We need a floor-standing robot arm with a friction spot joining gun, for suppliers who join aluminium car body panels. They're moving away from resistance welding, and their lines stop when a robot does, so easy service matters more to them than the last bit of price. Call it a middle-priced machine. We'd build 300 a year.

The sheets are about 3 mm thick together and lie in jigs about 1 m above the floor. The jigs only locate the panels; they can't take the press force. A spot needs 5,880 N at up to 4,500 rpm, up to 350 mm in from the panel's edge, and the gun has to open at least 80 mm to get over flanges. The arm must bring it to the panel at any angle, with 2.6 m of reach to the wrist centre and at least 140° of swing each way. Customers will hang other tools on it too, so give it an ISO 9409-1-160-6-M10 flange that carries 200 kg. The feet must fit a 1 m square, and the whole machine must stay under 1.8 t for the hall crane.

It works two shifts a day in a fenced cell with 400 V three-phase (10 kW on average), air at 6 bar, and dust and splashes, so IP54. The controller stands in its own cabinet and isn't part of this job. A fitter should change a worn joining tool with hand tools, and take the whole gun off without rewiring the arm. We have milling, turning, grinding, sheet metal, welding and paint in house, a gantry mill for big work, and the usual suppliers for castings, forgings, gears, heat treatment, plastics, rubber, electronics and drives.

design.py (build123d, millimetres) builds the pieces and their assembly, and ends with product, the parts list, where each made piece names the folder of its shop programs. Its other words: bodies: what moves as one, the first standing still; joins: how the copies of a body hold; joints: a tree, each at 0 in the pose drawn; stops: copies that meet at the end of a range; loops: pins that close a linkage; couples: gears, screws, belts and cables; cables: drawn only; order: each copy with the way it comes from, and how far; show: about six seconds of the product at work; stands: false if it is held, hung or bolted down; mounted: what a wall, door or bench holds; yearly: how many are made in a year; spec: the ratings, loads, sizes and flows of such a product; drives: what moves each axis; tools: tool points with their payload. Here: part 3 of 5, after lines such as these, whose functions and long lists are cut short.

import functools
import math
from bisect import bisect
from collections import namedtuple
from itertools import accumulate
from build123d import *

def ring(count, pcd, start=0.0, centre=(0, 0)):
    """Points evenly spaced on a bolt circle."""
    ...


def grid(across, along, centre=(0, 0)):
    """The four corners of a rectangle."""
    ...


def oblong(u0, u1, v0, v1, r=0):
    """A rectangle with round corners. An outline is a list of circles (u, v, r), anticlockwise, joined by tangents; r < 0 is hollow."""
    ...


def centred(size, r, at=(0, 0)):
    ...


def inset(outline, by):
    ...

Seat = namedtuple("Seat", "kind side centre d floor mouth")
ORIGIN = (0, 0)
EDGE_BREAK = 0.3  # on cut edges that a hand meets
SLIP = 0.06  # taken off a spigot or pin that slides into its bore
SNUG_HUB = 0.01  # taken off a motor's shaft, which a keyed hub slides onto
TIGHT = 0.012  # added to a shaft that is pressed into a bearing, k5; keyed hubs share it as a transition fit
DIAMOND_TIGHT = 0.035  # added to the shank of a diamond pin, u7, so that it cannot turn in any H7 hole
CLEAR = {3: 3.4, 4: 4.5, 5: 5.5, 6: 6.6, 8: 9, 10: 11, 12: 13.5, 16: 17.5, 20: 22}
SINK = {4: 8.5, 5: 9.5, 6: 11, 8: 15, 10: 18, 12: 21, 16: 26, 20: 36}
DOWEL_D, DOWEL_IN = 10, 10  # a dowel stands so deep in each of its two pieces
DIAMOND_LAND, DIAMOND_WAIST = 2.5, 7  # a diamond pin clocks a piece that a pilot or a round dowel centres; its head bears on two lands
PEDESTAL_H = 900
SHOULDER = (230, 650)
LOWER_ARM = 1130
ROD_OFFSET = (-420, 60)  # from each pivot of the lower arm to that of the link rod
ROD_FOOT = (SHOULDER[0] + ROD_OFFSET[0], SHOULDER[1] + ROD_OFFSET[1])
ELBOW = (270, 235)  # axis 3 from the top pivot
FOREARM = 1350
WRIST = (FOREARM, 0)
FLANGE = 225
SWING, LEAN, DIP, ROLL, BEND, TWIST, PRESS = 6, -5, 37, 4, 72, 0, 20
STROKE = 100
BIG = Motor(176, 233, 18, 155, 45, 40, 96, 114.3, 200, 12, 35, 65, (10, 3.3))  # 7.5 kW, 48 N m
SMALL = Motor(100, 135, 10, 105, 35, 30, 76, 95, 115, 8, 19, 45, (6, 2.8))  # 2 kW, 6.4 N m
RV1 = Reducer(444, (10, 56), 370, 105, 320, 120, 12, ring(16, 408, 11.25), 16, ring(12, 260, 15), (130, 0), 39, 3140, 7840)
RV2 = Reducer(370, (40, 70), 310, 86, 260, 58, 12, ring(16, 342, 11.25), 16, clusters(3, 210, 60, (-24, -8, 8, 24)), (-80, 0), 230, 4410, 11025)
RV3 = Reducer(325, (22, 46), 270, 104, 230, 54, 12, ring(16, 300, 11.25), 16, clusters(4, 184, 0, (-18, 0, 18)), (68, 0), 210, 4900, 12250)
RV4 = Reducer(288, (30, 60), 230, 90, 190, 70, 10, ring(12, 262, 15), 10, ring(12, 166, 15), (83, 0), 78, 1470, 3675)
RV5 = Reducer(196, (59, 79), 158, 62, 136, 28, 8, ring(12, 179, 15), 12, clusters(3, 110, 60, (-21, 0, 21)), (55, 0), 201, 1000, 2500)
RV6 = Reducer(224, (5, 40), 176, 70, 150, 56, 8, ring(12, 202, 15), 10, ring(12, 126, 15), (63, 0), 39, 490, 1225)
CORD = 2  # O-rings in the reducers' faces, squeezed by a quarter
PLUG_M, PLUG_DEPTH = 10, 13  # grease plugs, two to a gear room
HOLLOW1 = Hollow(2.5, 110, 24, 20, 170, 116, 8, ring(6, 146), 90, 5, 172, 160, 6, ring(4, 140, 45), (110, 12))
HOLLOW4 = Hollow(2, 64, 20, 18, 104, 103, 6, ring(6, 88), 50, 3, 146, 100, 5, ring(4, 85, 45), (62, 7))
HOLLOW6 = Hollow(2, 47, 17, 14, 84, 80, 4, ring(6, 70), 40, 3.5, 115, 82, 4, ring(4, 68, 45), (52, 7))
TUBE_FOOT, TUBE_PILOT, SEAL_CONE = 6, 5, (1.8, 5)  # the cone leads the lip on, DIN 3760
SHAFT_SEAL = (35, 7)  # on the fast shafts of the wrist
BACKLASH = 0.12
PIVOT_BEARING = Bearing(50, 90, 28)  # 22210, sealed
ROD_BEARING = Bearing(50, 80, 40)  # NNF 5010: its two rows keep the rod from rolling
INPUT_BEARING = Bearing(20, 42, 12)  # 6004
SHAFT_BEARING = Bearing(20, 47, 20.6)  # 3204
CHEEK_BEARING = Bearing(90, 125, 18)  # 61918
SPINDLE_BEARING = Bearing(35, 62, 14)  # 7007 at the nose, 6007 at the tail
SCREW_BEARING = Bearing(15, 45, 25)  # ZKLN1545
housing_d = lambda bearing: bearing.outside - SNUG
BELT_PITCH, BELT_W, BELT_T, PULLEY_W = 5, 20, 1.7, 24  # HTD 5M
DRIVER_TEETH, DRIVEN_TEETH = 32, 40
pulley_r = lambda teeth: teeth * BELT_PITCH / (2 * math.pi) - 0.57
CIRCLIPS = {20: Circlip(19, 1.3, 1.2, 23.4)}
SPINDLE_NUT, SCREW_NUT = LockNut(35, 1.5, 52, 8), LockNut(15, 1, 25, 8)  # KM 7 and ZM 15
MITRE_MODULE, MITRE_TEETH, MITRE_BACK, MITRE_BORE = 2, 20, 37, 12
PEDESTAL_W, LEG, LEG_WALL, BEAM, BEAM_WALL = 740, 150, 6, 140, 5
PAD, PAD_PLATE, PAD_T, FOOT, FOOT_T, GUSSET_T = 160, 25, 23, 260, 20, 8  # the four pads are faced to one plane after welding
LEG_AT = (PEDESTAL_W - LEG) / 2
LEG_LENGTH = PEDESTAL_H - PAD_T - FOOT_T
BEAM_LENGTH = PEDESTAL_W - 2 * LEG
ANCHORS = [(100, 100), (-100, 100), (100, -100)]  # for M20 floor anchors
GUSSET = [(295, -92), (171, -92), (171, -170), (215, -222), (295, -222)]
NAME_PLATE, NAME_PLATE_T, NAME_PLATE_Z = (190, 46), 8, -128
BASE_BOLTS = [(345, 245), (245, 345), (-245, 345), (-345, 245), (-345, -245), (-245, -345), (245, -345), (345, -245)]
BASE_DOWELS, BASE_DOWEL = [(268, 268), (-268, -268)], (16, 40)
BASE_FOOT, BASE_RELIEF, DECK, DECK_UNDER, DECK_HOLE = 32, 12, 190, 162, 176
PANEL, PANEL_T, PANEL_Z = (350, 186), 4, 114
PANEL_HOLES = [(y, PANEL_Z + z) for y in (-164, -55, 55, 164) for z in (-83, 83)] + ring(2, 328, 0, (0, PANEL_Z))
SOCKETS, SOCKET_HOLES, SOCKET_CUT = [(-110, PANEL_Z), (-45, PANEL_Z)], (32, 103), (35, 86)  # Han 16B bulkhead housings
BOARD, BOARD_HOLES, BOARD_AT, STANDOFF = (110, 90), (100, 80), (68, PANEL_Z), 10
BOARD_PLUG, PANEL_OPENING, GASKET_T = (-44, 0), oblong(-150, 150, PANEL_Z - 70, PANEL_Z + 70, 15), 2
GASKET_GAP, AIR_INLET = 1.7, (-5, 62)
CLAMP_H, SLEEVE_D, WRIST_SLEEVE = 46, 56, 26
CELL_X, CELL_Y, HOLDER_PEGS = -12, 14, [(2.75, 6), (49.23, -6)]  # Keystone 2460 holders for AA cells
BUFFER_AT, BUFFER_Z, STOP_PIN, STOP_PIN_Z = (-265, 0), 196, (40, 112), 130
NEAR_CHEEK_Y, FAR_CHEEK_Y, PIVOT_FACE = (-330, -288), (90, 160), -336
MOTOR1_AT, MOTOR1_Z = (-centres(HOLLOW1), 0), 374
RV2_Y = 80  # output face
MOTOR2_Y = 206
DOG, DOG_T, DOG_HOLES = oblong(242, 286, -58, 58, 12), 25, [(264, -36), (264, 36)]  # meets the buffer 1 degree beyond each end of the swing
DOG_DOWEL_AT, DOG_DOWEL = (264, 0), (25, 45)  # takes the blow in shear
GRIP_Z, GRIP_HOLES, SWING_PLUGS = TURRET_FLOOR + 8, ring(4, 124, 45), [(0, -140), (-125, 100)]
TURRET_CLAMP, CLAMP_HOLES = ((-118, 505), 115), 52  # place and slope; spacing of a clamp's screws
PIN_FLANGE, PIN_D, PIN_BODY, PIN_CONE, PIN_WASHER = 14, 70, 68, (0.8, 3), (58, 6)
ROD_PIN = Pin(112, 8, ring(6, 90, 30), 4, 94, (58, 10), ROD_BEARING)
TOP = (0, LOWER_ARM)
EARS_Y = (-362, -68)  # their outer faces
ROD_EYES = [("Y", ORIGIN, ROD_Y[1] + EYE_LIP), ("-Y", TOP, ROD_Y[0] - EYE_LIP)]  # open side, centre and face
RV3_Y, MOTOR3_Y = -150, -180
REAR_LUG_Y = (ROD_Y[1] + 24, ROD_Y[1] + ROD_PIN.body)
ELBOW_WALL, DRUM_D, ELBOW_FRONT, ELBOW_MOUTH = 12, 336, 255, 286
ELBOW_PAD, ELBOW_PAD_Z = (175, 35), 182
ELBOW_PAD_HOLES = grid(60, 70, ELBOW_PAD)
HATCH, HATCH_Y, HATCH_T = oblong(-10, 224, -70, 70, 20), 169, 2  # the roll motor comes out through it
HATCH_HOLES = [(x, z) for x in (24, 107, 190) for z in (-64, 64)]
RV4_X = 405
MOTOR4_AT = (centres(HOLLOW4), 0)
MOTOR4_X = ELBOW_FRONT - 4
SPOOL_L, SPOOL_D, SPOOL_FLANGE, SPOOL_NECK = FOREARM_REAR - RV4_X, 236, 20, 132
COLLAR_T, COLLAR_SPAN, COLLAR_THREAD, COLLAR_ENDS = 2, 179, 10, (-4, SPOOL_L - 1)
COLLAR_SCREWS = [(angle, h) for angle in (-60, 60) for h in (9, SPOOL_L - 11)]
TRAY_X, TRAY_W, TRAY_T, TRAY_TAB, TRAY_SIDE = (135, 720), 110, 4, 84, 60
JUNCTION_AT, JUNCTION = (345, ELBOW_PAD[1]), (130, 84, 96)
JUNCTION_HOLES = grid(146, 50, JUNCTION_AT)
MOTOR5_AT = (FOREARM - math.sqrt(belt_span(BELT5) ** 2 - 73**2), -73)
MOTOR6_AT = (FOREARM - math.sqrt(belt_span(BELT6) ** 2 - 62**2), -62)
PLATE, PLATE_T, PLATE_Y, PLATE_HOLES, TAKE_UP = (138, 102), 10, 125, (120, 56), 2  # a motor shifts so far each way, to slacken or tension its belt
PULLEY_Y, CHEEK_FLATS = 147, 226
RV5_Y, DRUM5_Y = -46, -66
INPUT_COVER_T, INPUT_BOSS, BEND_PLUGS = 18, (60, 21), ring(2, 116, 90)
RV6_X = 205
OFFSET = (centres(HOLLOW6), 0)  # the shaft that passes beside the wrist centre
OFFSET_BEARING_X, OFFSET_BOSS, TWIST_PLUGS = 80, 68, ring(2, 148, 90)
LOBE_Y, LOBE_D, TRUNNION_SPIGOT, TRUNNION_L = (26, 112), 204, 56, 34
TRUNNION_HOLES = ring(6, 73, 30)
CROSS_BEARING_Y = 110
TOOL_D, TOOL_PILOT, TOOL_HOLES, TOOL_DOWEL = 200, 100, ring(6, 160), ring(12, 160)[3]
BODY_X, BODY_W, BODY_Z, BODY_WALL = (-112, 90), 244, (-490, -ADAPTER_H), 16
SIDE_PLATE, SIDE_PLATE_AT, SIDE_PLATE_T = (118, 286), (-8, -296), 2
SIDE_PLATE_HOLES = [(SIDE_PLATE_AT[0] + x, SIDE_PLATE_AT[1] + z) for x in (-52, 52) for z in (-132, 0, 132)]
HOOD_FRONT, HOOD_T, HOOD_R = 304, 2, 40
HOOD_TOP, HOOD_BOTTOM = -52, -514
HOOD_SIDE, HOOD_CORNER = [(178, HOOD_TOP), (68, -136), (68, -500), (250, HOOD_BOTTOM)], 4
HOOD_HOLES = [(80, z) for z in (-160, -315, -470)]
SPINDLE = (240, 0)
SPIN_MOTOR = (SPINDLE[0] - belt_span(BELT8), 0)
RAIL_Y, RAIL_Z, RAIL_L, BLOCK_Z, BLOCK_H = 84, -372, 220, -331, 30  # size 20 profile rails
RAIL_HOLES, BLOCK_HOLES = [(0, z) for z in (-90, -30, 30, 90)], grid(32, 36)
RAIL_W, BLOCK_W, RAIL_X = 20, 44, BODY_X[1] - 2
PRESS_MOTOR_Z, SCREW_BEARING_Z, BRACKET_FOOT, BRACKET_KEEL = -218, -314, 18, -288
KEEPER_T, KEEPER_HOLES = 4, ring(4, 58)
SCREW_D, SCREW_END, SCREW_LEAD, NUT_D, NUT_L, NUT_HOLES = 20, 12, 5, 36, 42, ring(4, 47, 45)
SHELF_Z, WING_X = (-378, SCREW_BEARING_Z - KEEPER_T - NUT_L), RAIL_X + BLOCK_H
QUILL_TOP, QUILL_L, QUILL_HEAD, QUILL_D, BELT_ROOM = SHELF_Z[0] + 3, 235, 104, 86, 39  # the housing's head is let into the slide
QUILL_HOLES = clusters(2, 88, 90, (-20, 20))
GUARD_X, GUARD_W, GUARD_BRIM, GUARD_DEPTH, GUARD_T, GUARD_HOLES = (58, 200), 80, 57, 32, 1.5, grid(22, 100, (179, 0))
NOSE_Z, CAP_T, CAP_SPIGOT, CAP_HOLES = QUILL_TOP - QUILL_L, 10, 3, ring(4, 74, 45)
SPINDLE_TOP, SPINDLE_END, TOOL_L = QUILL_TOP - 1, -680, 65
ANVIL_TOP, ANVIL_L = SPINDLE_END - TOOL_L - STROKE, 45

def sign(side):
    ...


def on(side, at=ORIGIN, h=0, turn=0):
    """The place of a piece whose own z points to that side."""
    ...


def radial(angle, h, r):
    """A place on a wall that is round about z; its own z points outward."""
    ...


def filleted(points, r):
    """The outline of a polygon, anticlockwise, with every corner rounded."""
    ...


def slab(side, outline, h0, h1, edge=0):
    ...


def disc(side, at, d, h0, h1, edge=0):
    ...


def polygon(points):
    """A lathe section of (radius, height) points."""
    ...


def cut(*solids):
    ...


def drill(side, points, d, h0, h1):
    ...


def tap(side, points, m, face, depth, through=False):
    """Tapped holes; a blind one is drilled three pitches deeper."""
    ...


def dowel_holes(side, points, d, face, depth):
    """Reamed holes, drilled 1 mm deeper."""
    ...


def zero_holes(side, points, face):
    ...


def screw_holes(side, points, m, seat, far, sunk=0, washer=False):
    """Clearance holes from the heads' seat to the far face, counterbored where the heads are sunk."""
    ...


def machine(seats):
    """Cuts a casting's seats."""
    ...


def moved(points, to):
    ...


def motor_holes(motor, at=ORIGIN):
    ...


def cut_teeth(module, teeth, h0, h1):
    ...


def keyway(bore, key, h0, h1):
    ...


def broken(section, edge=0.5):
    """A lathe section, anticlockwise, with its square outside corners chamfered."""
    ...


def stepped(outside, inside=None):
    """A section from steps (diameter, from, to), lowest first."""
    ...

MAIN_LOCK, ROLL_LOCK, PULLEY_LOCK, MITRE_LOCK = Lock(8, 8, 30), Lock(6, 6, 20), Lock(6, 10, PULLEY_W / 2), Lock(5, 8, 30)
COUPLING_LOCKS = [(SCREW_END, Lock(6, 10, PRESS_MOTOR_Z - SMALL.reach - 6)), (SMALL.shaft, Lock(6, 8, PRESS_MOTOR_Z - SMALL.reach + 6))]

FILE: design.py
def tube_section(h, rv):
    pilot, r, bore, end = (rv.bore - SLIP) / 2, h.tube / 2, h.tube / 2 - h.tube_wall, h.tube_length
    return broken([(h.foot / 2, -TUBE_FOOT), (h.foot / 2, 0), (pilot, 0), (pilot, TUBE_PILOT), (r, TUBE_PILOT), (r, end - SEAL_CONE[1]), (r - SEAL_CONE[0], end), (bore, end), (bore, -TUBE_FOOT)])


def cable_tube(h, rv):
    """Keeps the cables off the gears of a hollow axis."""
    with BuildPart() as tube:
        revolve(polygon(tube_section(h, rv)), Axis.Z)
        screw_holes("-Z", h.foot_holes, h.foot_m, -TUBE_FOOT - 1, 1)
    return tube.part


def make_swing_tube():
    return cable_tube(HOLLOW1, RV1)


def make_roll_tube():
    return cable_tube(HOLLOW4, RV4)


def make_twist_tube():
    return cable_tube(HOLLOW6, RV6)


def sealed_bore(bearing, start, shoulder, end):
    """A bearing's seat, its shoulder, and the seat of a lip seal outside it."""
    return [(housing_d(bearing), start, shoulder), (32, shoulder, end - SHAFT_SEAL[1]), (SHAFT_SEAL[0], end - SHAFT_SEAL[1], end)]


# Its spigot centres it in the reducer's case; the input shaft's other bearing is the reducer's own.
INPUT_COVER = stepped([(RV5.output + 0.2 - SLIP, -4, 0), (RV5.rim, 0, INPUT_COVER_T), (INPUT_BOSS[0], INPUT_COVER_T, INPUT_BOSS[1])],
                      [(128, -4, 0), *sealed_bore(INPUT_BEARING, 0, INPUT_BEARING.width, INPUT_BOSS[1])])


def make_input_cover():
    with BuildPart() as cover:
        revolve(polygon(INPUT_COVER), Axis.Z)
        screw_holes("Z", RV5.case_holes, RV5.case_m, 9, -1, 10)
        tap("Z", BEND_PLUGS, PLUG_M, INPUT_COVER_T, INPUT_COVER_T + 1, through=True)
    return cover.part


CROSS_BEARING_END = CROSS_BEARING_Y + SHAFT_BEARING.width - LOBE_Y[1]
TRUNNION = stepped([(TRUNNION_SPIGOT - SLIP, -8, 0), (CHEEK_BEARING.bore + TIGHT, 0, TRUNNION_L - 3), (97, TRUNNION_L - 3, TRUNNION_L)],
                   sealed_bore(SHAFT_BEARING, -8, CROSS_BEARING_END, TRUNNION_L))


def make_trunnion():
    with BuildPart() as trunnion:
        revolve(polygon(TRUNNION), Axis.Z)
        screw_holes("Z", TRUNNION_HOLES, 6, 22, -1, 13)
    return trunnion.part


# Parallel keys to DIN 6885: width, length, depth in the shaft, depth in the hub
SMALL_KEY, LARGE_KEY = (4, 14, 2.5, 1.8), (6, 18, 3.5, 2.8)
MITRE_FRONT, MITRE_KEY_AT = 14, 26
PULLEY_KEY_AT = PULLEY_Y + PULLEY_W / 2
CROSS_SHAFT = stepped([(MITRE_BORE + TIGHT, OFFSET[0] + MITRE_FRONT, OFFSET[0] + MITRE_BACK), (26, OFFSET[0] + MITRE_BACK, CROSS_BEARING_Y),
                       (SHAFT_BEARING.bore + TIGHT, CROSS_BEARING_Y, PULLEY_Y + PULLEY_W)])
CROSS_KEYS = [(SMALL_KEY, MITRE_BORE, OFFSET[0] + MITRE_KEY_AT), (LARGE_KEY, SHAFT_BEARING.bore, PULLEY_KEY_AT)]
OFFSET_TEETH, OFFSET_SEAT, OFFSET_COLLAR = (109, 126), OFFSET_BEARING_X - 5, OFFSET_BEARING_X + SHAFT_BEARING.width
OFFSET_CLIP = (SHAFT_BEARING.bore, OFFSET_BEARING_X - CIRCLIPS[SHAFT_BEARING.bore].width)  # the shaft, and where its groove begins
OFFSET_SHAFT = stepped([(MITRE_BORE + TIGHT, MITRE_FRONT, MITRE_BACK), (17, MITRE_BACK, OFFSET_SEAT), (SHAFT_BEARING.bore + TIGHT, OFFSET_SEAT, OFFSET_COLLAR),
                        (26, OFFSET_COLLAR, OFFSET_TEETH[0]), (HOLLOW6.module * (HOLLOW6.pinion + 2), *OFFSET_TEETH)])
INPUT_KEY = (LARGE_KEY, INPUT_BEARING.bore, PULLEY_KEY_AT + RV5_Y)
OFFSET_KEYS = [(SMALL_KEY, MITRE_BORE, MITRE_KEY_AT)]


def key_shape(key, h=0):
    return [(0, h + way * (key[1] - key[0]) / 2, key[0] / 2) for way in (-1, 1)]


def cut_key_seats(keys):
    cut(*[slab("X", key_shape(key, h), d / 2 - key[2], d) for key, d, h in keys])


def cut_groove(d, h):
    clip = CIRCLIPS[d]
    cut(disc("Z", ORIGIN, d + 0.1, h, h + clip.width) - disc("Z", ORIGIN, clip.groove, h, h + clip.width))


def key_place(key, d, h):
    return on("X", (0, h), d / 2 - key[2])


def make_cross_shaft():
    with BuildPart() as shaft:
        revolve(polygon(CROSS_SHAFT), Axis.Z)
        cut_key_seats(CROSS_KEYS)
    return shaft.part


def make_offset_shaft():
    with BuildPart() as shaft:
        revolve(polygon(OFFSET_SHAFT), Axis.Z)
        cut_teeth(HOLLOW6.module, HOLLOW6.pinion, OFFSET_TEETH[0] - 1, OFFSET_TEETH[1] + 1)
        cut_key_seats(OFFSET_KEYS)
        cut_groove(*OFFSET_CLIP)
    return shaft.part


TOOL_T = FLANGE - RV6_X
TOOL_FLANGE = stepped([(TOOL_D, -3, TOOL_T)], [(RV6.output, -3, 0), (TOOL_PILOT, 0, TOOL_T)])


def make_tool_flange():
    with BuildPart() as flange:
        revolve(polygon(TOOL_FLANGE), Axis.Z)
        screw_holes("Z", RV6.output_holes, RV6.output_m, 9, -1, 12)
        tap("Z", [p[::-1] for p in TOOL_HOLES], 10, TOOL_T, TOOL_T - 1)
        dowel_holes("Z", [TOOL_DOWEL[::-1]], DOWEL_D, TOOL_T, DOWEL_IN)
        dowel_holes("Z", [RV6.dowel], DOWEL_D, TOOL_T, TOOL_T + 1)
        zero_holes("Y", [(0, TOOL_T / 2)], TOOL_D / 2)
    return flange.part


# Three matched bearings at the nose, two in tandem against the plunge and one opposed, have their preload ground in: their outer rings slide into an H6 bore, where the cap clamps them,
# and the lock nut their inner rings, through pulley, tail bearing and spacer. The tail bearing's outer ring has no shoulder, so the spindle may grow.
NOSE_BEARINGS = [CAP_SPIGOT - QUILL_L + k * SPINDLE_BEARING.width for k in range(3)]
SPACER_Z = (NOSE_BEARINGS[-1] + SPINDLE_BEARING.width, -BELT_ROOM - SPINDLE_BEARING.width)
QUILL = stepped([(QUILL_D, -QUILL_L, -65), (QUILL_HEAD - SLIP, -53, 0)],
                [(SPINDLE_BEARING.outside, -QUILL_L, SPACER_Z[0]), (50, SPACER_Z[0], SPACER_Z[1] - 2), (SPINDLE_BEARING.outside, SPACER_Z[1] - 2, -BELT_ROOM), (72, -BELT_ROOM, 0)])
SPACER = stepped([(42, *SPACER_Z)], [(SPINDLE_BEARING.bore + 0.1, *SPACER_Z)])
BELT_GAP = oblong(-75, 2, -35, 35, 10)
NOZZLE_AT, NOZZLE_STUD = -181, 8


def make_spindle_spacer():
    with BuildPart() as spacer:
        revolve(polygon(SPACER), Axis.Z)
    return spacer.part


def make_spindle_housing():
    with BuildPart() as housing:
        revolve(polygon(QUILL), Axis.Z)
        cut(slab("Z", BELT_GAP, 2 - BELT_ROOM, 1))
        tap("Z", QUILL_HOLES, 8, 0, 23)
        tap("-Z", CAP_HOLES, 5, -QUILL_L, 13)
        tap("X", [(0, NOZZLE_AT)], 8, QUILL_D / 2, NOZZLE_STUD + 1)
    return housing.part


CAP_PILOT = (SPINDLE_BEARING.outside - SLIP) / 2
CAP_GAP = 1  # the cap stands off the housing, so that its screws, at 2 N m, bear on the outer rings
NOSE_CAP = broken([(23, -CAP_T), (41, -CAP_T), (QUILL_D / 2, 2 - CAP_T), (QUILL_D / 2, -CAP_GAP), (CAP_PILOT, -CAP_GAP), (CAP_PILOT, CAP_SPIGOT), (23, CAP_SPIGOT)])


def make_nose_cap():
    with BuildPart() as cap:
        revolve(polygon(NOSE_CAP), Axis.Z)
        screw_holes("-Z", CAP_HOLES, 5, -CAP_T - 1, 1)
    return cap.part


SPINDLE_BORE = (22, SPINDLE_TOP - 95)  # takes the end of the ball screw
JOURNAL, WAIST, NOSE_R = (SPINDLE_BEARING.bore + TIGHT) / 2, 16.5, 21.5
SPINDLE_SHOULDER, SPIN_PULLEY_Z, NUT_RELIEF = NOSE_Z + CAP_SPIGOT, SPINDLE_TOP - SPINDLE_NUT.height, (32.7, 3)
SPINDLE_SECTION = broken([(0, SPINDLE_END), (14, SPINDLE_END), (NOSE_R, SPINDLE_END + 26), (NOSE_R, SPINDLE_SHOULDER), (JOURNAL, SPINDLE_SHOULDER), (JOURNAL, SPINDLE_SHOULDER + 50), (WAIST, SPINDLE_SHOULDER + 53),
                          (WAIST, SPINDLE_TOP - 63), (JOURNAL, SPINDLE_TOP - 60), (JOURNAL, SPIN_PULLEY_Z - NUT_RELIEF[1]), (SPINDLE_NUT.m / 2, SPIN_PULLEY_Z), (SPINDLE_NUT.m / 2, SPINDLE_TOP), (0, SPINDLE_TOP)])
SPINDLE_TOMMY = SPINDLE_END + 46  # a bar through the nose holds the spindle while the tool is changed
SPINDLE_KEYS = [(LARGE_KEY, SPINDLE_BEARING.bore, SPIN_PULLEY_Z - PULLEY_W / 2 - 2)]


def make_spindle():
    with BuildPart() as spindle:
        revolve(polygon(SPINDLE_SECTION), Axis.Z)
        drill("Z", [ORIGIN], SPINDLE_BORE[0], SPINDLE_TOP + 1, SPINDLE_BORE[1])
        tap("-Z", [ORIGIN], 16, SPINDLE_END, 24)
        drill("X", [(0, SPINDLE_TOMMY)], TOMMY[0], NOSE_R, -NOSE_R)
        cut_key_seats(SPINDLE_KEYS)
        cut(disc("Z", ORIGIN, 40, SPIN_PULLEY_Z - NUT_RELIEF[1], SPIN_PULLEY_Z) - disc("Z", ORIGIN, NUT_RELIEF[0], SPINDLE_END, SPINDLE_TOP))
    return spindle.part


STUD_M, STUD_L, STUD_RELIEF, TOMMY = 16, 20, (13, 4), (6.6, -12)
STUD = [(STUD_RELIEF[0] / 2, 0), (STUD_RELIEF[0] / 2, STUD_RELIEF[1]), (STUD_M / 2, STUD_RELIEF[1]), (STUD_M / 2, STUD_L - 1.5), (STUD_M / 2 - 1.5, STUD_L), (0, STUD_L)]
# The spindle turns clockwise, seen from the wrist, which keeps the tool's right-hand stud tight.
# The pin's left-hand thread then drives the metal down through the sheets, and the dished 10 mm shoulder keeps it in
STIR_M, STIR_PITCH, STIR_L, STIR_DISH = 4, 0.5, 2, 0.4

STIR_FACE = [(STIR_M / 2, STIR_L + STIR_DISH - TOOL_L), (3, STIR_L + STIR_DISH - TOOL_L), (5, STIR_L - TOOL_L)]
STIR_TOOL = [(0, -TOOL_L), (1.6, -TOOL_L), (STIR_M / 2, 0.4 - TOOL_L), *STIR_FACE, (5, 12 - TOOL_L), (12, -24), (12, 0), *STUD]
ANVIL = [(0, -ANVIL_L), (8, -ANVIL_L), (16, -24), (16, 0), *STUD]


def stud_piece(section):
    reach = max(r for r, _ in section)
    with BuildPart() as part:
        revolve(polygon(section), Axis.Z)
        drill("X", [(0, TOMMY[1])], TOMMY[0], reach, -reach)
    return part.part


def make_stir_tool():
    return stud_piece(STIR_TOOL)


def make_anvil():
    return stud_piece(ANVIL)


# ================================================================ sawn and sheet pieces
def box_tube(side, wall, length):
    with BuildPart() as tube:
        with BuildSketch():
            RectangleRounded(side, side, 2 * wall)
            RectangleRounded(side - 2 * wall, side - 2 * wall, wall, mode=Mode.SUBTRACT)
        extrude(amount=length / 2, both=True)
    return tube.part


def make_leg():
    return box_tube(LEG, LEG_WALL, LEG_LENGTH)


def make_beam():
    with BuildPart() as beam:
        add(box_tube(BEAM, BEAM_WALL, BEAM_LENGTH))
        drill("Y", [ORIGIN], 6.6, -BEAM / 2, 2 * BEAM_WALL - BEAM / 2)  # vent for welding
    return beam.part


def bored(points, d):
    return [[(*p, d / 2)] for p in points]


# Flat pieces: thickness, outline, and the outlines that are cut out of it
PAD_AT = LEG_AT - 3
PAD_HOLES, PAD_DOWEL = moved(BASE_BOLTS[:2], (-PAD_AT, -PAD_AT)), moved(BASE_DOWELS[:1], (-PAD_AT, -PAD_AT))
PAD_SEATS = [Seat("face", "Z", ORIGIN, 240, PAD_T, PAD_PLATE)]
FLATS = {
    "top pad": (PAD_PLATE, centred((PAD, PAD), 14), []),
    "foot plate": (FOOT_T, centred((FOOT, FOOT), 15), bored(ANCHORS, 24) + bored([ORIGIN], 40)),
    "gusset": (GUSSET_T, filleted(GUSSET, 4), []),
    "name plate": (NAME_PLATE_T, centred(NAME_PLATE, 4), bored([(-80, 0), (80, 0)], 9)),
    "connector plate": (PANEL_T, centred(PANEL, 8, (0, PANEL_Z)), bored(PANEL_HOLES, CLEAR[6]) + [centred(SOCKET_CUT, 3, at) for at in SOCKETS]),
    "panel gasket": (GASKET_T, centred(PANEL, 8, (0, PANEL_Z)), bored(PANEL_HOLES, CLEAR[6]) + [PANEL_OPENING]),
    "stop dog": (DOG_T, DOG, []),
    "pin washer": (PIN_WASHER[1], [(0, 0, PIN_WASHER[0] / 2)], bored([ORIGIN], CLEAR[12])),
    "motor plate": (PLATE_T, centred(PLATE, 8), bored([ORIGIN], SMALL.spigot + 0.5) + [[(u - TAKE_UP, v, 3.6), (u + TAKE_UP, v, 3.6)] for u, v in grid(*PLATE_HOLES)]),  # slots to tension the belt
    "hatch": (HATCH_T, HATCH, bored(HATCH_HOLES, CLEAR[5])),
    "side plate": (SIDE_PLATE_T, centred(SIDE_PLATE, 4, SIDE_PLATE_AT), bored(SIDE_PLATE_HOLES, CLEAR[4])),
    "bearing keeper": (KEEPER_T, [(0, 0, 36)], bored([ORIGIN], 26) + bored(KEEPER_HOLES, CLEAR[4])),
}


def flat(name):
    thickness, outline, cutouts = FLATS[name]
    prism = lambda shape: slab("Z", shape, 0, thickness) if len(shape) > 1 else disc("Z", shape[0][:2], 2 * shape[0][2], 0, thickness)
    with BuildPart() as plate:
        add(prism(outline))
        if cutouts:
            cut(*map(prism, cutouts))
    return plate.part


def make_top_pad():
    with BuildPart() as pad:
        add(flat("top pad"))
        machine(PAD_SEATS)
        tap("Z", PAD_HOLES, 20, PAD_T, PAD_T + 1, through=True)
        dowel_holes("Z", PAD_DOWEL, BASE_DOWEL[0], PAD_T, PAD_T + 1)
    return pad.part


def make_foot_plate():
    return flat("foot plate")


def make_gusset():
    return flat("gusset")


def make_name_plate():
    return flat("name plate")


SOCKET_SCREWS = [p for at in SOCKETS for p in grid(*SOCKET_HOLES, at)]
STANDOFFS = grid(*BOARD_HOLES, BOARD_AT)


def cut_edges(sheet, thickness):
    """Where the two skins of a sheet piece meet its narrow rim, and the rims of openings that a finger enters."""
    skins = sheet.faces().filter_by(lambda face: 2 * face.area / face.outer_wire().length > thickness)
    rim = {edge for face in sheet.faces() - skins for edge in face.edges()}
    return [edge for face in skins for wire in face.wires() if wire.length > 40 for edge in wire.edges() if edge in rim]


def make_connector_plate():
    with BuildPart() as plate:
        add(flat("connector plate"))
        chamfer(cut_edges(plate, PANEL_T), EDGE_BREAK)
        tap("Z", SOCKET_SCREWS, 4, PANEL_T, PANEL_T + 1, through=True)
        tap("Z", [AIR_INLET], 10, PANEL_T, PANEL_T + 1, through=True)
        drill("Z", STANDOFFS, 4.2, PANEL_T, -1)
    return plate.part


def make_panel_gasket():
    return flat("panel gasket")


def make_stop_dog():
    with BuildPart() as dog:
        add(flat("stop dog"))
        screw_holes("-Z", DOG_HOLES, 12, 0, DOG_T)
        dowel_holes("-Z", [DOG_DOWEL_AT], DOG_DOWEL[0], 0, DOG_T + 1)
    return dog.part


def make_pin_washer():
    return flat("pin washer")


def make_motor_plate():
    with BuildPart() as plate:
        add(flat("motor plate"))
        tap("Z", motor_holes(SMALL), SMALL.screw, PLATE_T, PLATE_T + 1, through=True)
    return plate.part


def make_hatch():
    return flat("hatch")


def make_belt_guard():
    t, top, y = GUARD_T, SHELF_Z[0], GUARD_W / 2
    upper, lower = (y + 2 * t, top - 2 * t), (y - t, top - GUARD_DEPTH + t)
    half = [(*lower, 2 * t), (*upper, -t), (GUARD_BRIM, top - t, 0), (GUARD_BRIM, top, 0), (*upper, 2 * t), (*lower, -t)]
    with BuildPart() as guard:
        add(slab("X", half + [(-u, v, r) for u, v, r in half[::-1]], *GUARD_X))
        cut(disc("Z", SPINDLE, QUILL_HEAD + 3, top - 50, top))
        drill("Z", GUARD_HOLES, CLEAR[4], top - 10, top + 1)
    return guard.part


def make_side_plate():
    return flat("side plate")


def make_bearing_keeper():
    return flat("bearing keeper")


def make_collar_half():
    with BuildPart() as half:
        r = SPOOL_D / 2
        revolve(polygon([(r, COLLAR_ENDS[0]), (r + COLLAR_T, COLLAR_ENDS[0]), (r + COLLAR_T, COLLAR_ENDS[1]), (r, COLLAR_ENDS[1])]).rotate(Axis.Z, -COLLAR_SPAN / 2), Axis.Z, COLLAR_SPAN)
        cut(*[disc("Z", ORIGIN, CLEAR[5], -5, 5).moved(radial(a, h, r)) for a, h in COLLAR_SCREWS])
    return half.part


def make_drive_cover():
    y, r = BODY_W / 2, HOOD_R
    with BuildPart() as cover:
        add(slab("Z", oblong(-100, HOOD_FRONT, -y - HOOD_T, y + HOOD_T, r + HOOD_T), -600, 0))
        cut(slab("Z", oblong(-110, HOOD_FRONT - HOOD_T, -y, y, r), -610, 10))
        add(slab("Y", filleted([*HOOD_SIDE, (400, HOOD_BOTTOM), (400, HOOD_TOP)], HOOD_CORNER), -200, 200), mode=Mode.INTERSECT)
        chamfer(cut_edges(cover, HOOD_T), EDGE_BREAK)
        drill("Y", HOOD_HOLES, CLEAR[5], -200, 200)
    return cover.part


TRAY_Y = (ELBOW_PAD[1] - TRAY_W / 2, ELBOW_PAD[1] + TRAY_W / 2)
TRAY_FLANGE = [(140, 0), (690, 0), (690, 26), (420, TRAY_SIDE), (190, TRAY_SIDE), (140, 26)]  # the stiffening side: x and height
TRAY_PORT = (ELBOW_PAD[1], 52, 30)


def make_cable_tray():
    (x0, x1), (y0, y1), t = TRAY_X, TRAY_Y, TRAY_T
    with BuildPart() as tray:
        add(slab("Y", oblong(x0 - 50, x1, 0, 200, 2 * t), y0, y1) - slab("Y", oblong(x0 - 60, x1 - t, t, 210, t), y0 - 1, y1 + 1))
        add(slab("Y", oblong(x0, x1 + 1, -1, TRAY_TAB), y0, y1), mode=Mode.INTERSECT)
        side = slab("X", oblong(y1 - 50, y1 + 4 * t, 0, 200, 2 * t), x0, x1) - slab("X", oblong(y1 - 60, y1 + 3 * t, t, 210, t), x0 - 1, x1 + 1)
        add(side & slab("Y", [(x, h, 0) for x, h in TRAY_FLANGE], y1 - 1, y1 + 50))
        drill("X", [TRAY_PORT[:2]], TRAY_PORT[2], x1 - 10, x1 + 1)
        chamfer(cut_edges(tray, t), EDGE_BREAK)
        drill("Z", ELBOW_PAD_HOLES, CLEAR[8], -1, t + 1)
        tap("Z", JUNCTION_HOLES, 4, t, t + 1, through=True)
    return tray.part


def make_battery_board():
    with BuildPart() as board:
        with BuildSketch():
            Rectangle(*BOARD)
            with GridLocations(*BOARD_HOLES, 2, 2):
                Circle(1.6, mode=Mode.SUBTRACT)
            with Locations(*[p for y in (-CELL_Y, CELL_Y) for p in moved(HOLDER_PEGS, (CELL_X, y))]):
                Circle(1.32, mode=Mode.SUBTRACT)
        extrude(amount=1.6)
    return board.part


# ================================================================ bought parts
def set_screw(m, length):
    with BuildPart() as part:
        revolve(polygon([(0, -length), (m / 2 - 0.6, -length), (m / 2, 0.6 - length), (m / 2, 0), (0, 0)]), Axis.Z)
        with BuildSketch():
            RegularPolygon(m / 4, 6, major_radius=False)
        extrude(amount=-0.4 * m, mode=Mode.SUBTRACT)
    return part.part


def lock_hole(lock, side="Y"):
    drill(side, [(0, lock.at)], lock.m, 0, sign(side) * 40)


def circlip(d):
    clip = CIRCLIPS[d]
    with BuildPart() as part:
        add(disc("Z", ORIGIN, clip.outside, 0, clip.thick))
        cut(disc("Z", ORIGIN, clip.groove, -1, 2), slab("Z", oblong(0, d, -d / 12, d / 12), -1, 2))
    return part.part


@functools.cache
def screw(name):
    standard, size = name.split(" M")
    m, length = map(int, size.split("x"))
    if standard == "ISO4026":
        return set_screw(m, length)
    with BuildPart() as part:
        if standard == "ISO4762":
            head, high, key = {4: 7, 5: 8.5, 6: 10, 8: 13, 10: 16}.get(m, 1.5 * m), m, {4: 3, 5: 4, 6: 5, 8: 6, 10: 8, 12: 10, 16: 14, 20: 17}[m]
            crown = [(head / 2, 0.9 * high), (0.44 * head, high)]
        else:
            head, high, key = {3: (5.7, 1.65, 2), 4: (7.6, 2.2, 2.5), 5: (9.5, 2.75, 3)}[m]
            crown = [(head / 2, 0.15 * high), (0.45 * head, 0.4 * high), (0.38 * m, high)]
        revolve(polygon([(0, -length), (m / 2 - 0.5, -length), (m / 2, 0.5 - length), (m / 2, 0), (head / 2, 0), *crown, (0, high)]), Axis.Z)
        with BuildSketch(Plane.XY.offset(high)):
            RegularPolygon(key / 2, 6, major_radius=False)
        extrude(amount=-0.55 * high, mode=Mode.SUBTRACT)
    return part.part


def turned(outside, inside=None):
    with BuildPart() as part:
        revolve(polygon(stepped(outside, inside)), Axis.Z)
    return part.part


def dowel(d=DOWEL_D, length=2 * DOWEL_IN):
    with BuildPart() as pin:
        revolve(polygon(broken([(0, 0), (d / 2, 0), (d / 2, length), (0, length)], d / 10)), Axis.Z)
    return pin.part


def diamond_pin():
    """The round shank points up from z = 0; the head under it is relieved along x."""
    r, land = DOWEL_D / 2, DIAMOND_LAND / 2
    edge = math.sqrt((r - SLIP / 2) ** 2 - land**2)
    relief = [(DIAMOND_WAIST / 2, 0), (land, -edge), (land, -r), (r, -r), (r, r), (land, r), (land, edge)]
    with BuildPart() as pin:
        revolve(polygon(stepped([(DOWEL_D - SLIP, -DOWEL_IN, 0), (DOWEL_D + DIAMOND_TIGHT, 0, DOWEL_IN)])), Axis.Z)
        cut(*[Rot(0, 0, turn) * slab("Z", [(x, y, 0) for x, y in relief], -DOWEL_IN, 0) for turn in (0, 180)])
    return pin.part


def washer(bore, outside, thick):
    with BuildPart() as part:
        add(disc("Z", ORIGIN, outside, 0, thick) - disc("Z", ORIGIN, bore, 0, thick))
    return part.part


def lock_nut(nut):
    with BuildPart() as part:
        add(turned([(nut.outside, 0, nut.height)], [(nut.m, 0, nut.height)]))
        cut(*[slab("Z", centred((4, 4.5), 0, (nut.outside / 2, 0)), 0, nut.height).rotate(Axis.Z, 90 * k) for k in range(4)])
    return part.part


def motor_block(m, h0, h1):
    """The square case with its corners eased for the flange screws."""
    block = slab("Z", centred((m.side - 2, m.side - 2), 4), h0, h1)
    return block & slab("Z", centred((m.pcd - 2 * m.screw, m.pcd - 2 * m.screw), 4), h0, h1).rotate(Axis.Z, 45)


@functools.cache
def motor(m):
    """Stator case, rotor, brake and encoder; the flange face is z = 0 and the shaft points up."""
    back, core = -m.flange - m.body, 0.55 * m.side
    with BuildPart() as stator:
        add(slab("Z", centred((m.side, m.side), 0), -m.flange, 0) & disc("Z", ORIGIN, m.corner, -m.flange, 0))
        add([motor_block(m, back, -m.flange), disc("Z", ORIGIN, m.spigot - SLIP, 0, 3)])
        cut(disc("Z", ORIGIN, m.shaft + 0.1, back, 4), disc("Z", ORIGIN, core + 1, back + 14, -m.flange - 8))
        drill("Z", motor_holes(m), CLEAR[m.screw], -m.flange, 1)
    with BuildPart() as rotor:
        add([disc("Z", ORIGIN, m.shaft, back - m.brake - 8, 4), disc("Z", ORIGIN, m.shaft - SNUG_HUB, 4, m.reach), disc("Z", ORIGIN, core, back + 14.1, -m.flange - 8.1)])
        add(keyway(m.shaft, (m.key[0] - 0.04, m.key[1] - 0.3), 0.35 * m.reach, m.reach - 2))
    with BuildPart() as brake:
        add(motor_block(m, back - m.brake, back))
        add(slab("Z", oblong(-0.16 * m.side, 0.16 * m.side, m.encoder_d / 2, m.side / 2 - 1, 3), back - m.brake - 0.7 * m.encoder, back - m.brake))  # keyed plug
        cut(disc("Z", ORIGIN, m.shaft + 0.1, back - m.brake, back))
    with BuildPart() as encoder:
        add(disc("Z", ORIGIN, m.encoder_d, back - m.brake - m.encoder, back - m.brake, (8, 0)))
        cut(disc("Z", ORIGIN, m.shaft + 0.1, back - m.brake - 9, back - m.brake))
    return stator.part, rotor.part, brake.part, encoder.part


def motor_plug(m):
    return (0, (m.encoder_d + m.side) / 4, -m.flange - m.body - m.brake - 0.7 * m.encoder)


def seal_ring(rv):
    """The bore of the O-ring on a reducer's flange."""
    return rv.spigot + 2


def tube_ring(rv):
    """The bore of the O-ring under a cable tube's foot."""
    return rv.bore + 1.5


def cut_ring_groove(bore, face):
    cut(disc("Z", ORIGIN, bore + 2 * CORD + 1.2, face - 0.75 * CORD, face + 0.75 * CORD) - disc("Z", ORIGIN, bore - 0.4, face - CORD, face + CORD))


def reducer(rv, seals_at, sunk=0, sunk_side="-Z", planets=None, bolted_through=0, hollow=None, closed=False):
    """Case and output carrier. seals_at: the flange face with the O-ring. planets: their circle, diameter and width."""
    (f0, f1), r, race = rv.flange, rv.output / 2, (0.4 * rv.length, 0.6 * rv.length)
    with BuildPart() as case:
        add([disc("Z", ORIGIN, rv.spigot - 2 * SLIP, min(6, f0), rv.length), disc("Z", ORIGIN, rv.rim, f0, f1)])
        cut(Solid.revolve(polygon([(0, 0), (r + 0.1, 0), (r + 0.1, race[0]), (r - 3, race[0]), (r - 3, race[1]), (r + 0.1, race[1]), (r + 0.1, 200), (0, 200)]), 360, Axis.Z))
        cut_ring_groove(seal_ring(rv), seals_at)
        drill("Z", rv.case_holes, CLEAR[rv.case_m], f0, f1)
        if closed:
            add(disc("Z", ORIGIN, rv.output + 20, rv.length, rv.length + 22.5) - disc("Z", ORIGIN, rv.output + 2, rv.length - 1, rv.length + 19.5))
            drill("Z", ring(3, rv.output + 10, 90), 50, rv.length + 4, rv.length + 23)  # windows for the grease
        if sunk:
            drill("Z", rv.case_holes, SINK[rv.case_m], *((f0, f0 + sunk) if sunk_side == "-Z" else (f1 - sunk, f1)))
    with BuildPart() as carrier:
        add(turned([(rv.output - 2 * SLIP, 0, race[0] - 0.1), (rv.output - 6.2, race[0] - 0.1, race[1] + 0.1), (rv.output - 2 * SLIP, race[1] + 0.1, rv.length)], [(rv.bore, 0, rv.length)]))
        if planets:
            add([disc("Z", p, planets[1], rv.length + 1, rv.length + planets[2]) + disc("Z", p, 0.3 * planets[1], rv.length - 1, rv.length + planets[2] + 2) for p in ring(3, planets[0])])
        if bolted_through:
            screw_holes("Z", rv.output_holes, rv.output_m, bolted_through, -1, rv.length - bolted_through)
        else:
            drill("Z", rv.output_holes, rv.output_m, 0, 2.2 * rv.output_m)
        drill("Z", [rv.dowel], DOWEL_D, 0, DOWEL_IN)
        if hollow:
            drill("Z", hollow.foot_holes, hollow.foot_m, 0, 14)
            cut_ring_groove(tube_ring(rv), 0)
            drill("Z", [ORIGIN], rv.bore + 6.1, 0.5 * rv.length - 0.1, 0.5 * rv.length + 8.1)
    return case.part, carrier.part


def input_hub(rv, h):
    with BuildPart() as hub:
        low, top = 0.5 * rv.length, h.hub_at + h.width - 1
        add(turned([(rv.bore + 6, low, low + 8), (rv.bore - 0.1, low + 8, rv.length + 1), (h.hub_d, rv.length + 1, h.hub_at), (rv.bore - SLIP, h.hub_at, top)], [(h.tube + 4, low, top)]))
        drill("Z", h.hub_holes, h.hub_m, rv.length + 1, h.hub_at)
    return hub.part


ELBOW_HUB = RV3.bore - 3  # grease passes round it


def input_gear(steps):
    """A reducer's input gear on a motor's shaft, from the motor's flange."""
    with BuildPart() as gear:
        add(turned(steps))
        cut(disc("Z", ORIGIN, BIG.shaft, 0, BIG.reach + 1), keyway(BIG.shaft, BIG.key, 0, BIG.reach + 1))
        lock_hole(MAIN_LOCK)
    return gear.part


def bend_input():
    with BuildPart() as shaft:
        add(turned([(RV5.bore - 0.1, 20, RV5.length), (26, RV5.length, RV5.flange[1]), (INPUT_BEARING.bore + TIGHT, RV5.flange[1], PULLEY_Y + PULLEY_W + RV5_Y)]))
        cut_key_seats([INPUT_KEY])
    return shaft.part


@functools.cache
def bearing(b):
    """Outer and inner ring."""
    split, race, w = b.bore + (b.outside - b.bore) / 3, (b.bore + b.outside) / 2, b.width
    inner = [(split, 0, w / 3), (race, w / 3, 2 * w / 3), (split, 2 * w / 3, w)]
    outer = [(split + 0.04, 0, w / 3 - 0.02), (race + 0.04, w / 3 - 0.02, 2 * w / 3 + 0.02), (split + 0.04, 2 * w / 3 + 0.02, w)]
    with BuildPart() as outer_ring:
        add(turned([(b.outside, 0, w)]))
        cut(*[disc("Z", ORIGIN, *step) for step in outer])
    with BuildPart() as inner_ring:
        add([disc("Z", ORIGIN, *step) for step in inner])
        add(turned([(b.outside, 0, w)], [(b.bore, 0, w)]), mode=Mode.INTERSECT)
    return outer_ring.part, inner_ring.part


def lip_seal(shaft, size):
    """Its open side, at the top, faces the grease."""
    with BuildPart() as seal:
        r0, r1, w = shaft / 2, size[0] / 2, size[1]
        revolve(polygon([(r0 + 1, 0), (r1, 0), (r1, w), (r1 - 1.5, w), (r1 - 1.5, 2), (r0 + 2.5, 2), (r0 + 2, w - 1), (r0 - 0.3, w - 2)]), Axis.Z)
    return seal.part


def o_ring(bore):
    with BuildPart() as seal:
        Torus((bore + CORD) / 2, CORD / 2)
    return seal.part


@functools.cache
def pulley(teeth, bore, hub=0):
    """One flange each, a motor's at its near end and a driven one's at its far end: the belt slides on sideways, and then lies between the two."""
    r, flange = pulley_r(teeth), 0 if teeth == DRIVER_TEETH else PULLEY_W - 1.5
    with BuildPart() as wheel:
        add(disc("Z", ORIGIN, 2 * r, 0, PULLEY_W))
        drill("Z", ring(teeth, 2 * r - 1), 3, 0, PULLEY_W)
        add(disc("Z", ORIGIN, 2 * r + 5, flange, flange + 1.5))
        if hub:
            add(disc("Z", ORIGIN, bore + 8, PULLEY_W, PULLEY_W + hub))
        else:
            lock_hole(PULLEY_LOCK)
        cut(disc("Z", ORIGIN, bore, 0, 50), keyway(bore, SMALL.key, 0, 50))
    return wheel.part


def belt(driver, driven):
    wheels = [(*driver, pulley_r(DRIVER_TEETH)), (*driven, pulley_r(DRIVEN_TEETH))]
    edge = (PULLEY_W - BELT_W) / 2
    with BuildPart() as loop:
        add(slab("Z", inset(wheels, -BELT_T), edge, edge + BELT_W))
        cut(slab("Z", wheels, 0, PULLEY_W))
    return loop.part


@functools.cache
def mitre_gear():
    """Straight teeth; the cones' apex is the origin."""
    cone, pitch = math.radians(45), MITRE_MODULE * MITRE_TEETH / 2
    base, slant = math.asin(math.sin(cone) * math.cos(math.radians(20))), pitch / math.sin(cone)
    tip, root = cone + math.atan(MITRE_MODULE / slant), cone - math.atan(1.25 * MITRE_MODULE / slant)
    roll = lambda a: math.acos(min(1, math.cos(a) / math.cos(base))) / math.sin(base) - math.acos(min(1, math.tan(base) / math.tan(a)))
    half = lambda a: math.pi / (2 * MITRE_TEETH) - BACKLASH / (2 * pitch) + roll(cone) - roll(a)
    flank = [root, base, cone, (cone + tip) / 2, tip]
    turns = [(a, math.tau * k / MITRE_TEETH + way * half(a)) for k in range(MITRE_TEETH) for way in (-1, 1) for a in flank[::-way]]
    outline = lambda h: Wire.make_polygon([(h * math.tan(a) * math.cos(t), h * math.tan(a) * math.sin(t), h) for a, t in turns])
    with BuildPart() as gear:
        add(Solid.make_loft([outline(11), outline(24)], ruled=True))
        revolve(polygon([(0, 16), (12, 16), (16, 12), (24, 16), (16.5, 23.5), (0, 23.5)]), Axis.Z, mode=Mode.INTERSECT)
        add(disc("Z", ORIGIN, 32, 23, MITRE_BACK))
        cut(disc("Z", ORIGIN, MITRE_BORE, 0, 40), keyway(MITRE_BORE, (SMALL_KEY[0], SMALL_KEY[3]), 0, 40))
        lock_hole(MITRE_LOCK)
    return gear.part


def parallel_key(key):
    with BuildPart() as part:
        add(slab("Z", key_shape(key), 0, key[0]))
    return part.part


SCREW_NUT_Z = SCREW_BEARING_Z + SCREW_BEARING.width  # the lock nut clamps the bearing's two inner rings, which gives its preload
SCREW_STUB = (SCREW_NUT_Z + SCREW_NUT.height, PRESS_MOTOR_Z - SMALL.reach - 1)
SCREW_KEY = (SMALL_KEY, SCREW_END, sum(SCREW_STUB) / 2)


def ball_screw():
    with BuildPart() as part:
        add(turned([(SCREW_D, SHELF_Z[1] - STROKE - 6, SCREW_BEARING_Z), (SCREW_BEARING.bore + TIGHT, SCREW_BEARING_Z, SCREW_NUT_Z - 1), (SCREW_NUT.m, SCREW_NUT_Z - 1, SCREW_STUB[0]),
                    (SCREW_END - SNUG_HUB, *SCREW_STUB)]))
        cut_key_seats([SCREW_KEY])
    return part.part


def ball_nut():
    with BuildPart() as nut:
        add(turned([(NUT_D - SLIP, -5, 0), (58, 0, 10), (NUT_D, 10, NUT_L)], [(SCREW_D + 0.06, -5, NUT_L)]))
        drill("Z", NUT_HOLES, CLEAR[6], 0, 10)
    return nut.part


def coupling():
    low, mid = SCREW_STUB[0] + 1, SCREW_STUB[1] + 0.5
    with BuildPart() as part:
        add(turned([(36, low, low + 40)], [(SCREW_END, low, mid), (SMALL.shaft, mid, low + 40)]))
        cut(keyway(SMALL.shaft, SMALL.key, mid, low + 43), keyway(SCREW_END, (SMALL_KEY[0], SMALL_KEY[3]), low - 1, mid))
        for _, lock in COUPLING_LOCKS:
            lock_hole(lock, "-Y")
    return part.part


def rail_bar(gap, length):
    waist = [slab("Y", oblong(x - 2 + gap, x + 2 - gap, 7 + gap, 12 - gap), -length, length) for x in (-RAIL_W / 2, RAIL_W / 2)]
    return slab("Y", oblong(-RAIL_W / 2 - gap, RAIL_W / 2 + gap, -gap, 17.5 + gap), -length / 2, length / 2) - [w.moved(Pos(gap * k, 0, 0)) for w, k in zip(waist, (-2, 2))]


def rail():
    with BuildPart() as part:
        add(rail_bar(0, RAIL_L))
        screw_holes("Z", RAIL_HOLES, 5, 9, -1, 10)
    return part.part


def rail_block():
    with BuildPart() as block:
        add(slab("Y", oblong(-BLOCK_W / 2, BLOCK_W / 2, 4.6, BLOCK_H, 1), -38, 38))
        cut(rail_bar(0.03, 100))
        drill("Z", BLOCK_HOLES, 5, BLOCK_H - 8, BLOCK_H)
    return block.part


def cable_clamp():
    """Holds the sleeve, which runs along its x."""
    with BuildPart() as clamp:
        add(slab("Z", centred((CLAMP_HOLES + 16, 26), 6), 0, 6))
        add([slab("X", oblong(-12, 12, 4, 20), -11, 11), disc("X", (0, CLAMP_H), SLEEVE_D + 12, -11, 11, 2)])
        cut(disc("X", (0, CLAMP_H), SLEEVE_D + 1, -12, 12))
        drill("Z", ring(2, CLAMP_HOLES), CLEAR[6], 0, 6)
    return clamp.part


def socket():
    with BuildPart() as part:
        add([slab("Z", centred((43, 113), 4), 0, 5), slab("Z", centred((43, 93), 5), 5, 29), slab("Z", centred((34, 84), 3), -20, 0)])
        cut(slab("Z", centred((35, 85), 3), 14, 30))
        drill("Z", grid(*SOCKET_HOLES), CLEAR[4], 0, 5)
    return part.part


PLUG_TOP = 86


def plug():
    """The hood on the gun's socket, with its gland."""
    with BuildPart() as hood:
        add([slab("Z", centred((34.8, 84.8), 3), 14, 29), slab("Z", centred((43, 93), 5), 29, PLUG_TOP - 12, (0, 4)), disc("Z", ORIGIN, 34, PLUG_TOP - 13, PLUG_TOP)])
    return hood.part


FITTINGS = [(18, 26), (44, 26), (-44, 62)]  # on the junction box's near side: x and height
JUNCTION_PLUGS = [(-27, 18), (27, 18)]  # at its rear, for the leads of the gun's motors


def junction_box():
    with BuildPart() as box:
        add([slab("Z", centred((JUNCTION[0] + 30, 66), 5), 0, 4), slab("Z", centred(JUNCTION[:2], 8), 0, JUNCTION[2] - 14)])
        add(slab("Z", centred((JUNCTION[0] + 6, JUNCTION[1] + 6), 10), JUNCTION[2] - 14, JUNCTION[2], (0, 4)))
        add([disc("X", (0, 48), 34, x * JUNCTION[0] / 2, x * (JUNCTION[0] / 2 + 1)) for x in (-1, 1)])
        add([disc("X", p, 23, -JUNCTION[0] / 2, -JUNCTION[0] / 2 - 1) for p in JUNCTION_PLUGS])
        cut(slab("Z", centred((JUNCTION[0] - 24, JUNCTION[1] - 24), 4), 4, JUNCTION[2] - 4))
        drill("Z", moved(JUNCTION_HOLES, (-JUNCTION_AT[0], -JUNCTION_AT[1])), CLEAR[4], 0, 4)
        drill("Y", FITTINGS, 10, -JUNCTION[1] / 2, 12 - JUNCTION[1] / 2)
    return box.part


def air_fitting():
    with BuildPart() as fitting:
        with BuildSketch():
            RegularPolygon(9.8, 6)
        extrude(amount=9)
        add([disc("Z", ORIGIN, 10, -8, 0), disc("Z", ORIGIN, 16, 9, 34, (0, 2))])
        cut(disc("Z", ORIGIN, 6, -9, 35))
    return fitting.part


NOZZLE_WAY, NOZZLE_TURN = [(0, 0, 20), (0, -54, 20)], 20  # the pipe runs down beside the nose, and turns toward the tool
NOZZLE_WAY.append((0, NOZZLE_WAY[1][1] - 24 * math.cos(math.radians(NOZZLE_TURN)), NOZZLE_WAY[1][2] - 24 * math.sin(math.radians(NOZZLE_TURN))))


def blow_nozzle():
    """A push-in fitting on a blind stud, with a pipe that blows on the tool."""
    with BuildLine() as way:
        FilletPolyline(*NOZZLE_WAY, radius=20)
    pipe = lambda d: Solid.sweep(Face(Wire.make_circle(d / 2, Plane(NOZZLE_WAY[0], z_dir=(0, -1, 0)))), way.wire())
    with BuildPart() as nozzle:
        with BuildSketch():
            RegularPolygon(9.8, 6)
        extrude(amount=9)
        add([disc("Z", ORIGIN, 8, -NOZZLE_STUD, 0), disc("Z", ORIGIN, 16, 9, 34, (0, 2)), pipe(6)])
        cut(disc("Z", ORIGIN, 6, 15, 35), pipe(4))
    return nozzle.part


BUSH_BORE, BUSH_HEAD = WRIST_SLEEVE + 2, 8


def bell_mouth():
    """Leads the gun's sleeve round the end of the twist tube."""
    with BuildPart() as bush:
        add([disc("Z", ORIGIN, HOLLOW6.tube - 2 * HOLLOW6.tube_wall + 0.1, -16, 0), disc("Z", ORIGIN, HOLLOW6.tube, 0, BUSH_HEAD)])
        cut(disc("Z", ORIGIN, BUSH_BORE, -16, BUSH_HEAD))
        fillet(bush.faces().sort_by(Axis.Z)[-1].inner_wires()[0].edges(), 5)
    return bush.part


def buffer():
    with BuildPart() as part:
        add(disc("Z", ORIGIN, 56, 0, 44, (0, 4)))
        cut(disc("Z", ORIGIN, 0.97 * STOP_PIN[0], 0, 44))
    return part.part


def air_inlet():
    """A push-in fitting with a barb for the hose behind the plate."""
    with BuildPart() as inlet:
        add([air_fitting(), disc("Z", ORIGIN, 8, -22, -8)])
        cut(disc("Z", ORIGIN, 6, -23, 0))
    return inlet.part


def cord_grip():
    with BuildPart() as grip:
        add(turned([(136, 0, 5), (SLEEVE_D + 20, 5, 24)], [(SLEEVE_D + 1, 0, 24)]))
        drill("Z", GRIP_HOLES, CLEAR[5], 0, 5)
    return grip.part


def grommet(hole, lip=0, bundle=35):
    """Split rubber, drawn 0.4 larger than its hole."""
    return turned([(hole + 0.4, -16, 0), *[(hole + 2 * lip, 0, 3)] * bool(lip)], [(bundle, -16, 3 * bool(lip))])


def sealing_cap():
    with BuildPart() as cap:
        add(disc("Z", ORIGIN, RV2.bore + 0.3, 0, 8))
        cut(disc("Z", ORIGIN, RV2.bore - 2.3, 1.5, 8))
    return cap.part


def earth_lug():
    with BuildPart() as lug:
        add([slab("Z", [(0, 0, 6), (-14, 0, 3)], 0, 1), disc("X", (0, 3), 6, -22, -12)])
        drill("Z", [ORIGIN], 6.4, -1, 2)
    return lug.part


def standoff():
    with BuildPart() as part:
        add(disc("Z", ORIGIN, 4.2, 0, STANDOFF) - disc("Z", ORIGIN, 3, 0, STANDOFF))
    return part.part


BASE = Pos(0, 0, PEDESTAL_H)
TURRET = BASE * Rot(0, 0, SWING)
ARM = TURRET * Pos(SHOULDER[0], 0, SHOULDER[1]) * Rot(0, LEAN, 0)
ROD = TURRET * Pos(ROD_FOOT[0], 0, ROD_FOOT[1]) * Rot(0, LEAN, 0)
LEVEL = ARM * Pos(0, 0, LOWER_ARM) * Rot(0, -LEAN, 0)
UPPER = LEVEL * Pos(ELBOW[0], 0, ELBOW[1]) * Rot(0, DIP, 0)
FORE = UPPER * Rot(ROLL, 0, 0)
HAND = FORE * Pos(FOREARM, 0, 0) * Rot(0, BEND, 0)
TOOL = HAND * Rot(TWIST, 0, 0)
GUN = TOOL * Pos(FLANGE, 0, 0) * Rot(0, -90, 0)
SLIDE = GUN * Pos(0, 0, -PRESS)

AT_RV1, AT_RV2, AT_RV3 = BASE * on("Z", ORIGIN, DECK), ARM * on("Y", ORIGIN, RV2_Y), LEVEL * on("Y", ELBOW, RV3_Y)
AT_RV4, AT_RV5, AT_RV6 = FORE * on("-X", ORIGIN, RV4_X), HAND * on("-Y", ORIGIN, RV5_Y), TOOL * on("-X", ORIGIN, RV6_X)
AT_CASE1, AT_CASE2, AT_CASE3 = TURRET * on("Z", ORIGIN, DECK), TURRET * on("Y", SHOULDER, RV2_Y), UPPER * on("Y", ORIGIN, RV3_Y)
AT_CASE4, AT_CASE5, AT_CASE6 = UPPER * on("-X", ORIGIN, RV4_X), FORE * on("-Y", WRIST, RV5_Y), HAND * on("-X", ORIGIN, RV6_X)
MAIN_MOTORS = [TURRET * on("-Z", MOTOR1_AT, MOTOR1_Z), TURRET * on("-Y", SHOULDER, MOTOR2_Y, 90), LEVEL * on("Y", ELBOW, MOTOR3_Y, 90)]
SMALL_MOTORS = [UPPER * on("X", MOTOR4_AT, MOTOR4_X), FORE * on("-Y", MOTOR5_AT, -PLATE_Y), FORE * on("Y", MOTOR6_AT, PLATE_Y, 180),
                GUN * on("-Z", SPINDLE, PRESS_MOTOR_Z, -90), SLIDE * on("-Z", SPIN_MOTOR, SHELF_Z[1], 90)]
MAIN_ROTORS = [MAIN_MOTORS[0] * Rot(0, 0, 180 / HOLLOW1.pinion), *MAIN_MOTORS[1:]]  # a gap of each pinion faces its gear
SMALL_ROTORS = [SMALL_MOTORS[0] * Rot(0, 0, 180 / HOLLOW4.pinion), *SMALL_MOTORS[1:]]
AT_COVER2, AT_ROLL_CASE, AT_SPOOL = TURRET * on("Y", SHOULDER, FAR_CHEEK_Y[1]), UPPER * on("X", ORIGIN, ELBOW_FRONT), FORE * on("X", ORIGIN, RV4_X)
AT_SHOULDER_PIN = TURRET * on("-Y", SHOULDER, PIVOT_FACE)
ROD_PINS = [TURRET * on("-Y", ROD_FOOT, PIVOT_FACE), LEVEL * on("Y", ROD_OFFSET, REAR_LUG_Y[1])]
ROD_BEARINGS, ROD_CAPS = [pin * Pos(0, 0, -ROD_PIN.body - ROD_BEARING.width) for pin in ROD_PINS], [ROD * on(*eye) for eye in ROD_EYES]
ELBOW_PINS = [ARM * on(side, TOP, y) for side, y in zip(("-Y", "Y"), EARS_Y)]

PIVOTS = [pin * Pos(0, 0, -PIN_BODY - PIVOT_BEARING.width) for pin in (AT_SHOULDER_PIN, *ELBOW_PINS)]
AT_OFFSET, AT_CROSS, AT_TRUNNION = HAND * on("X", OFFSET), HAND * on("Y", ORIGIN, 0, 180 / MITRE_TEETH), HAND * on("Y", ORIGIN, LOBE_Y[1])
SHAFT_BEARINGS = [AT_OFFSET * Pos(0, 0, OFFSET_BEARING_X), AT_CROSS * Pos(0, 0, CROSS_BEARING_Y)]
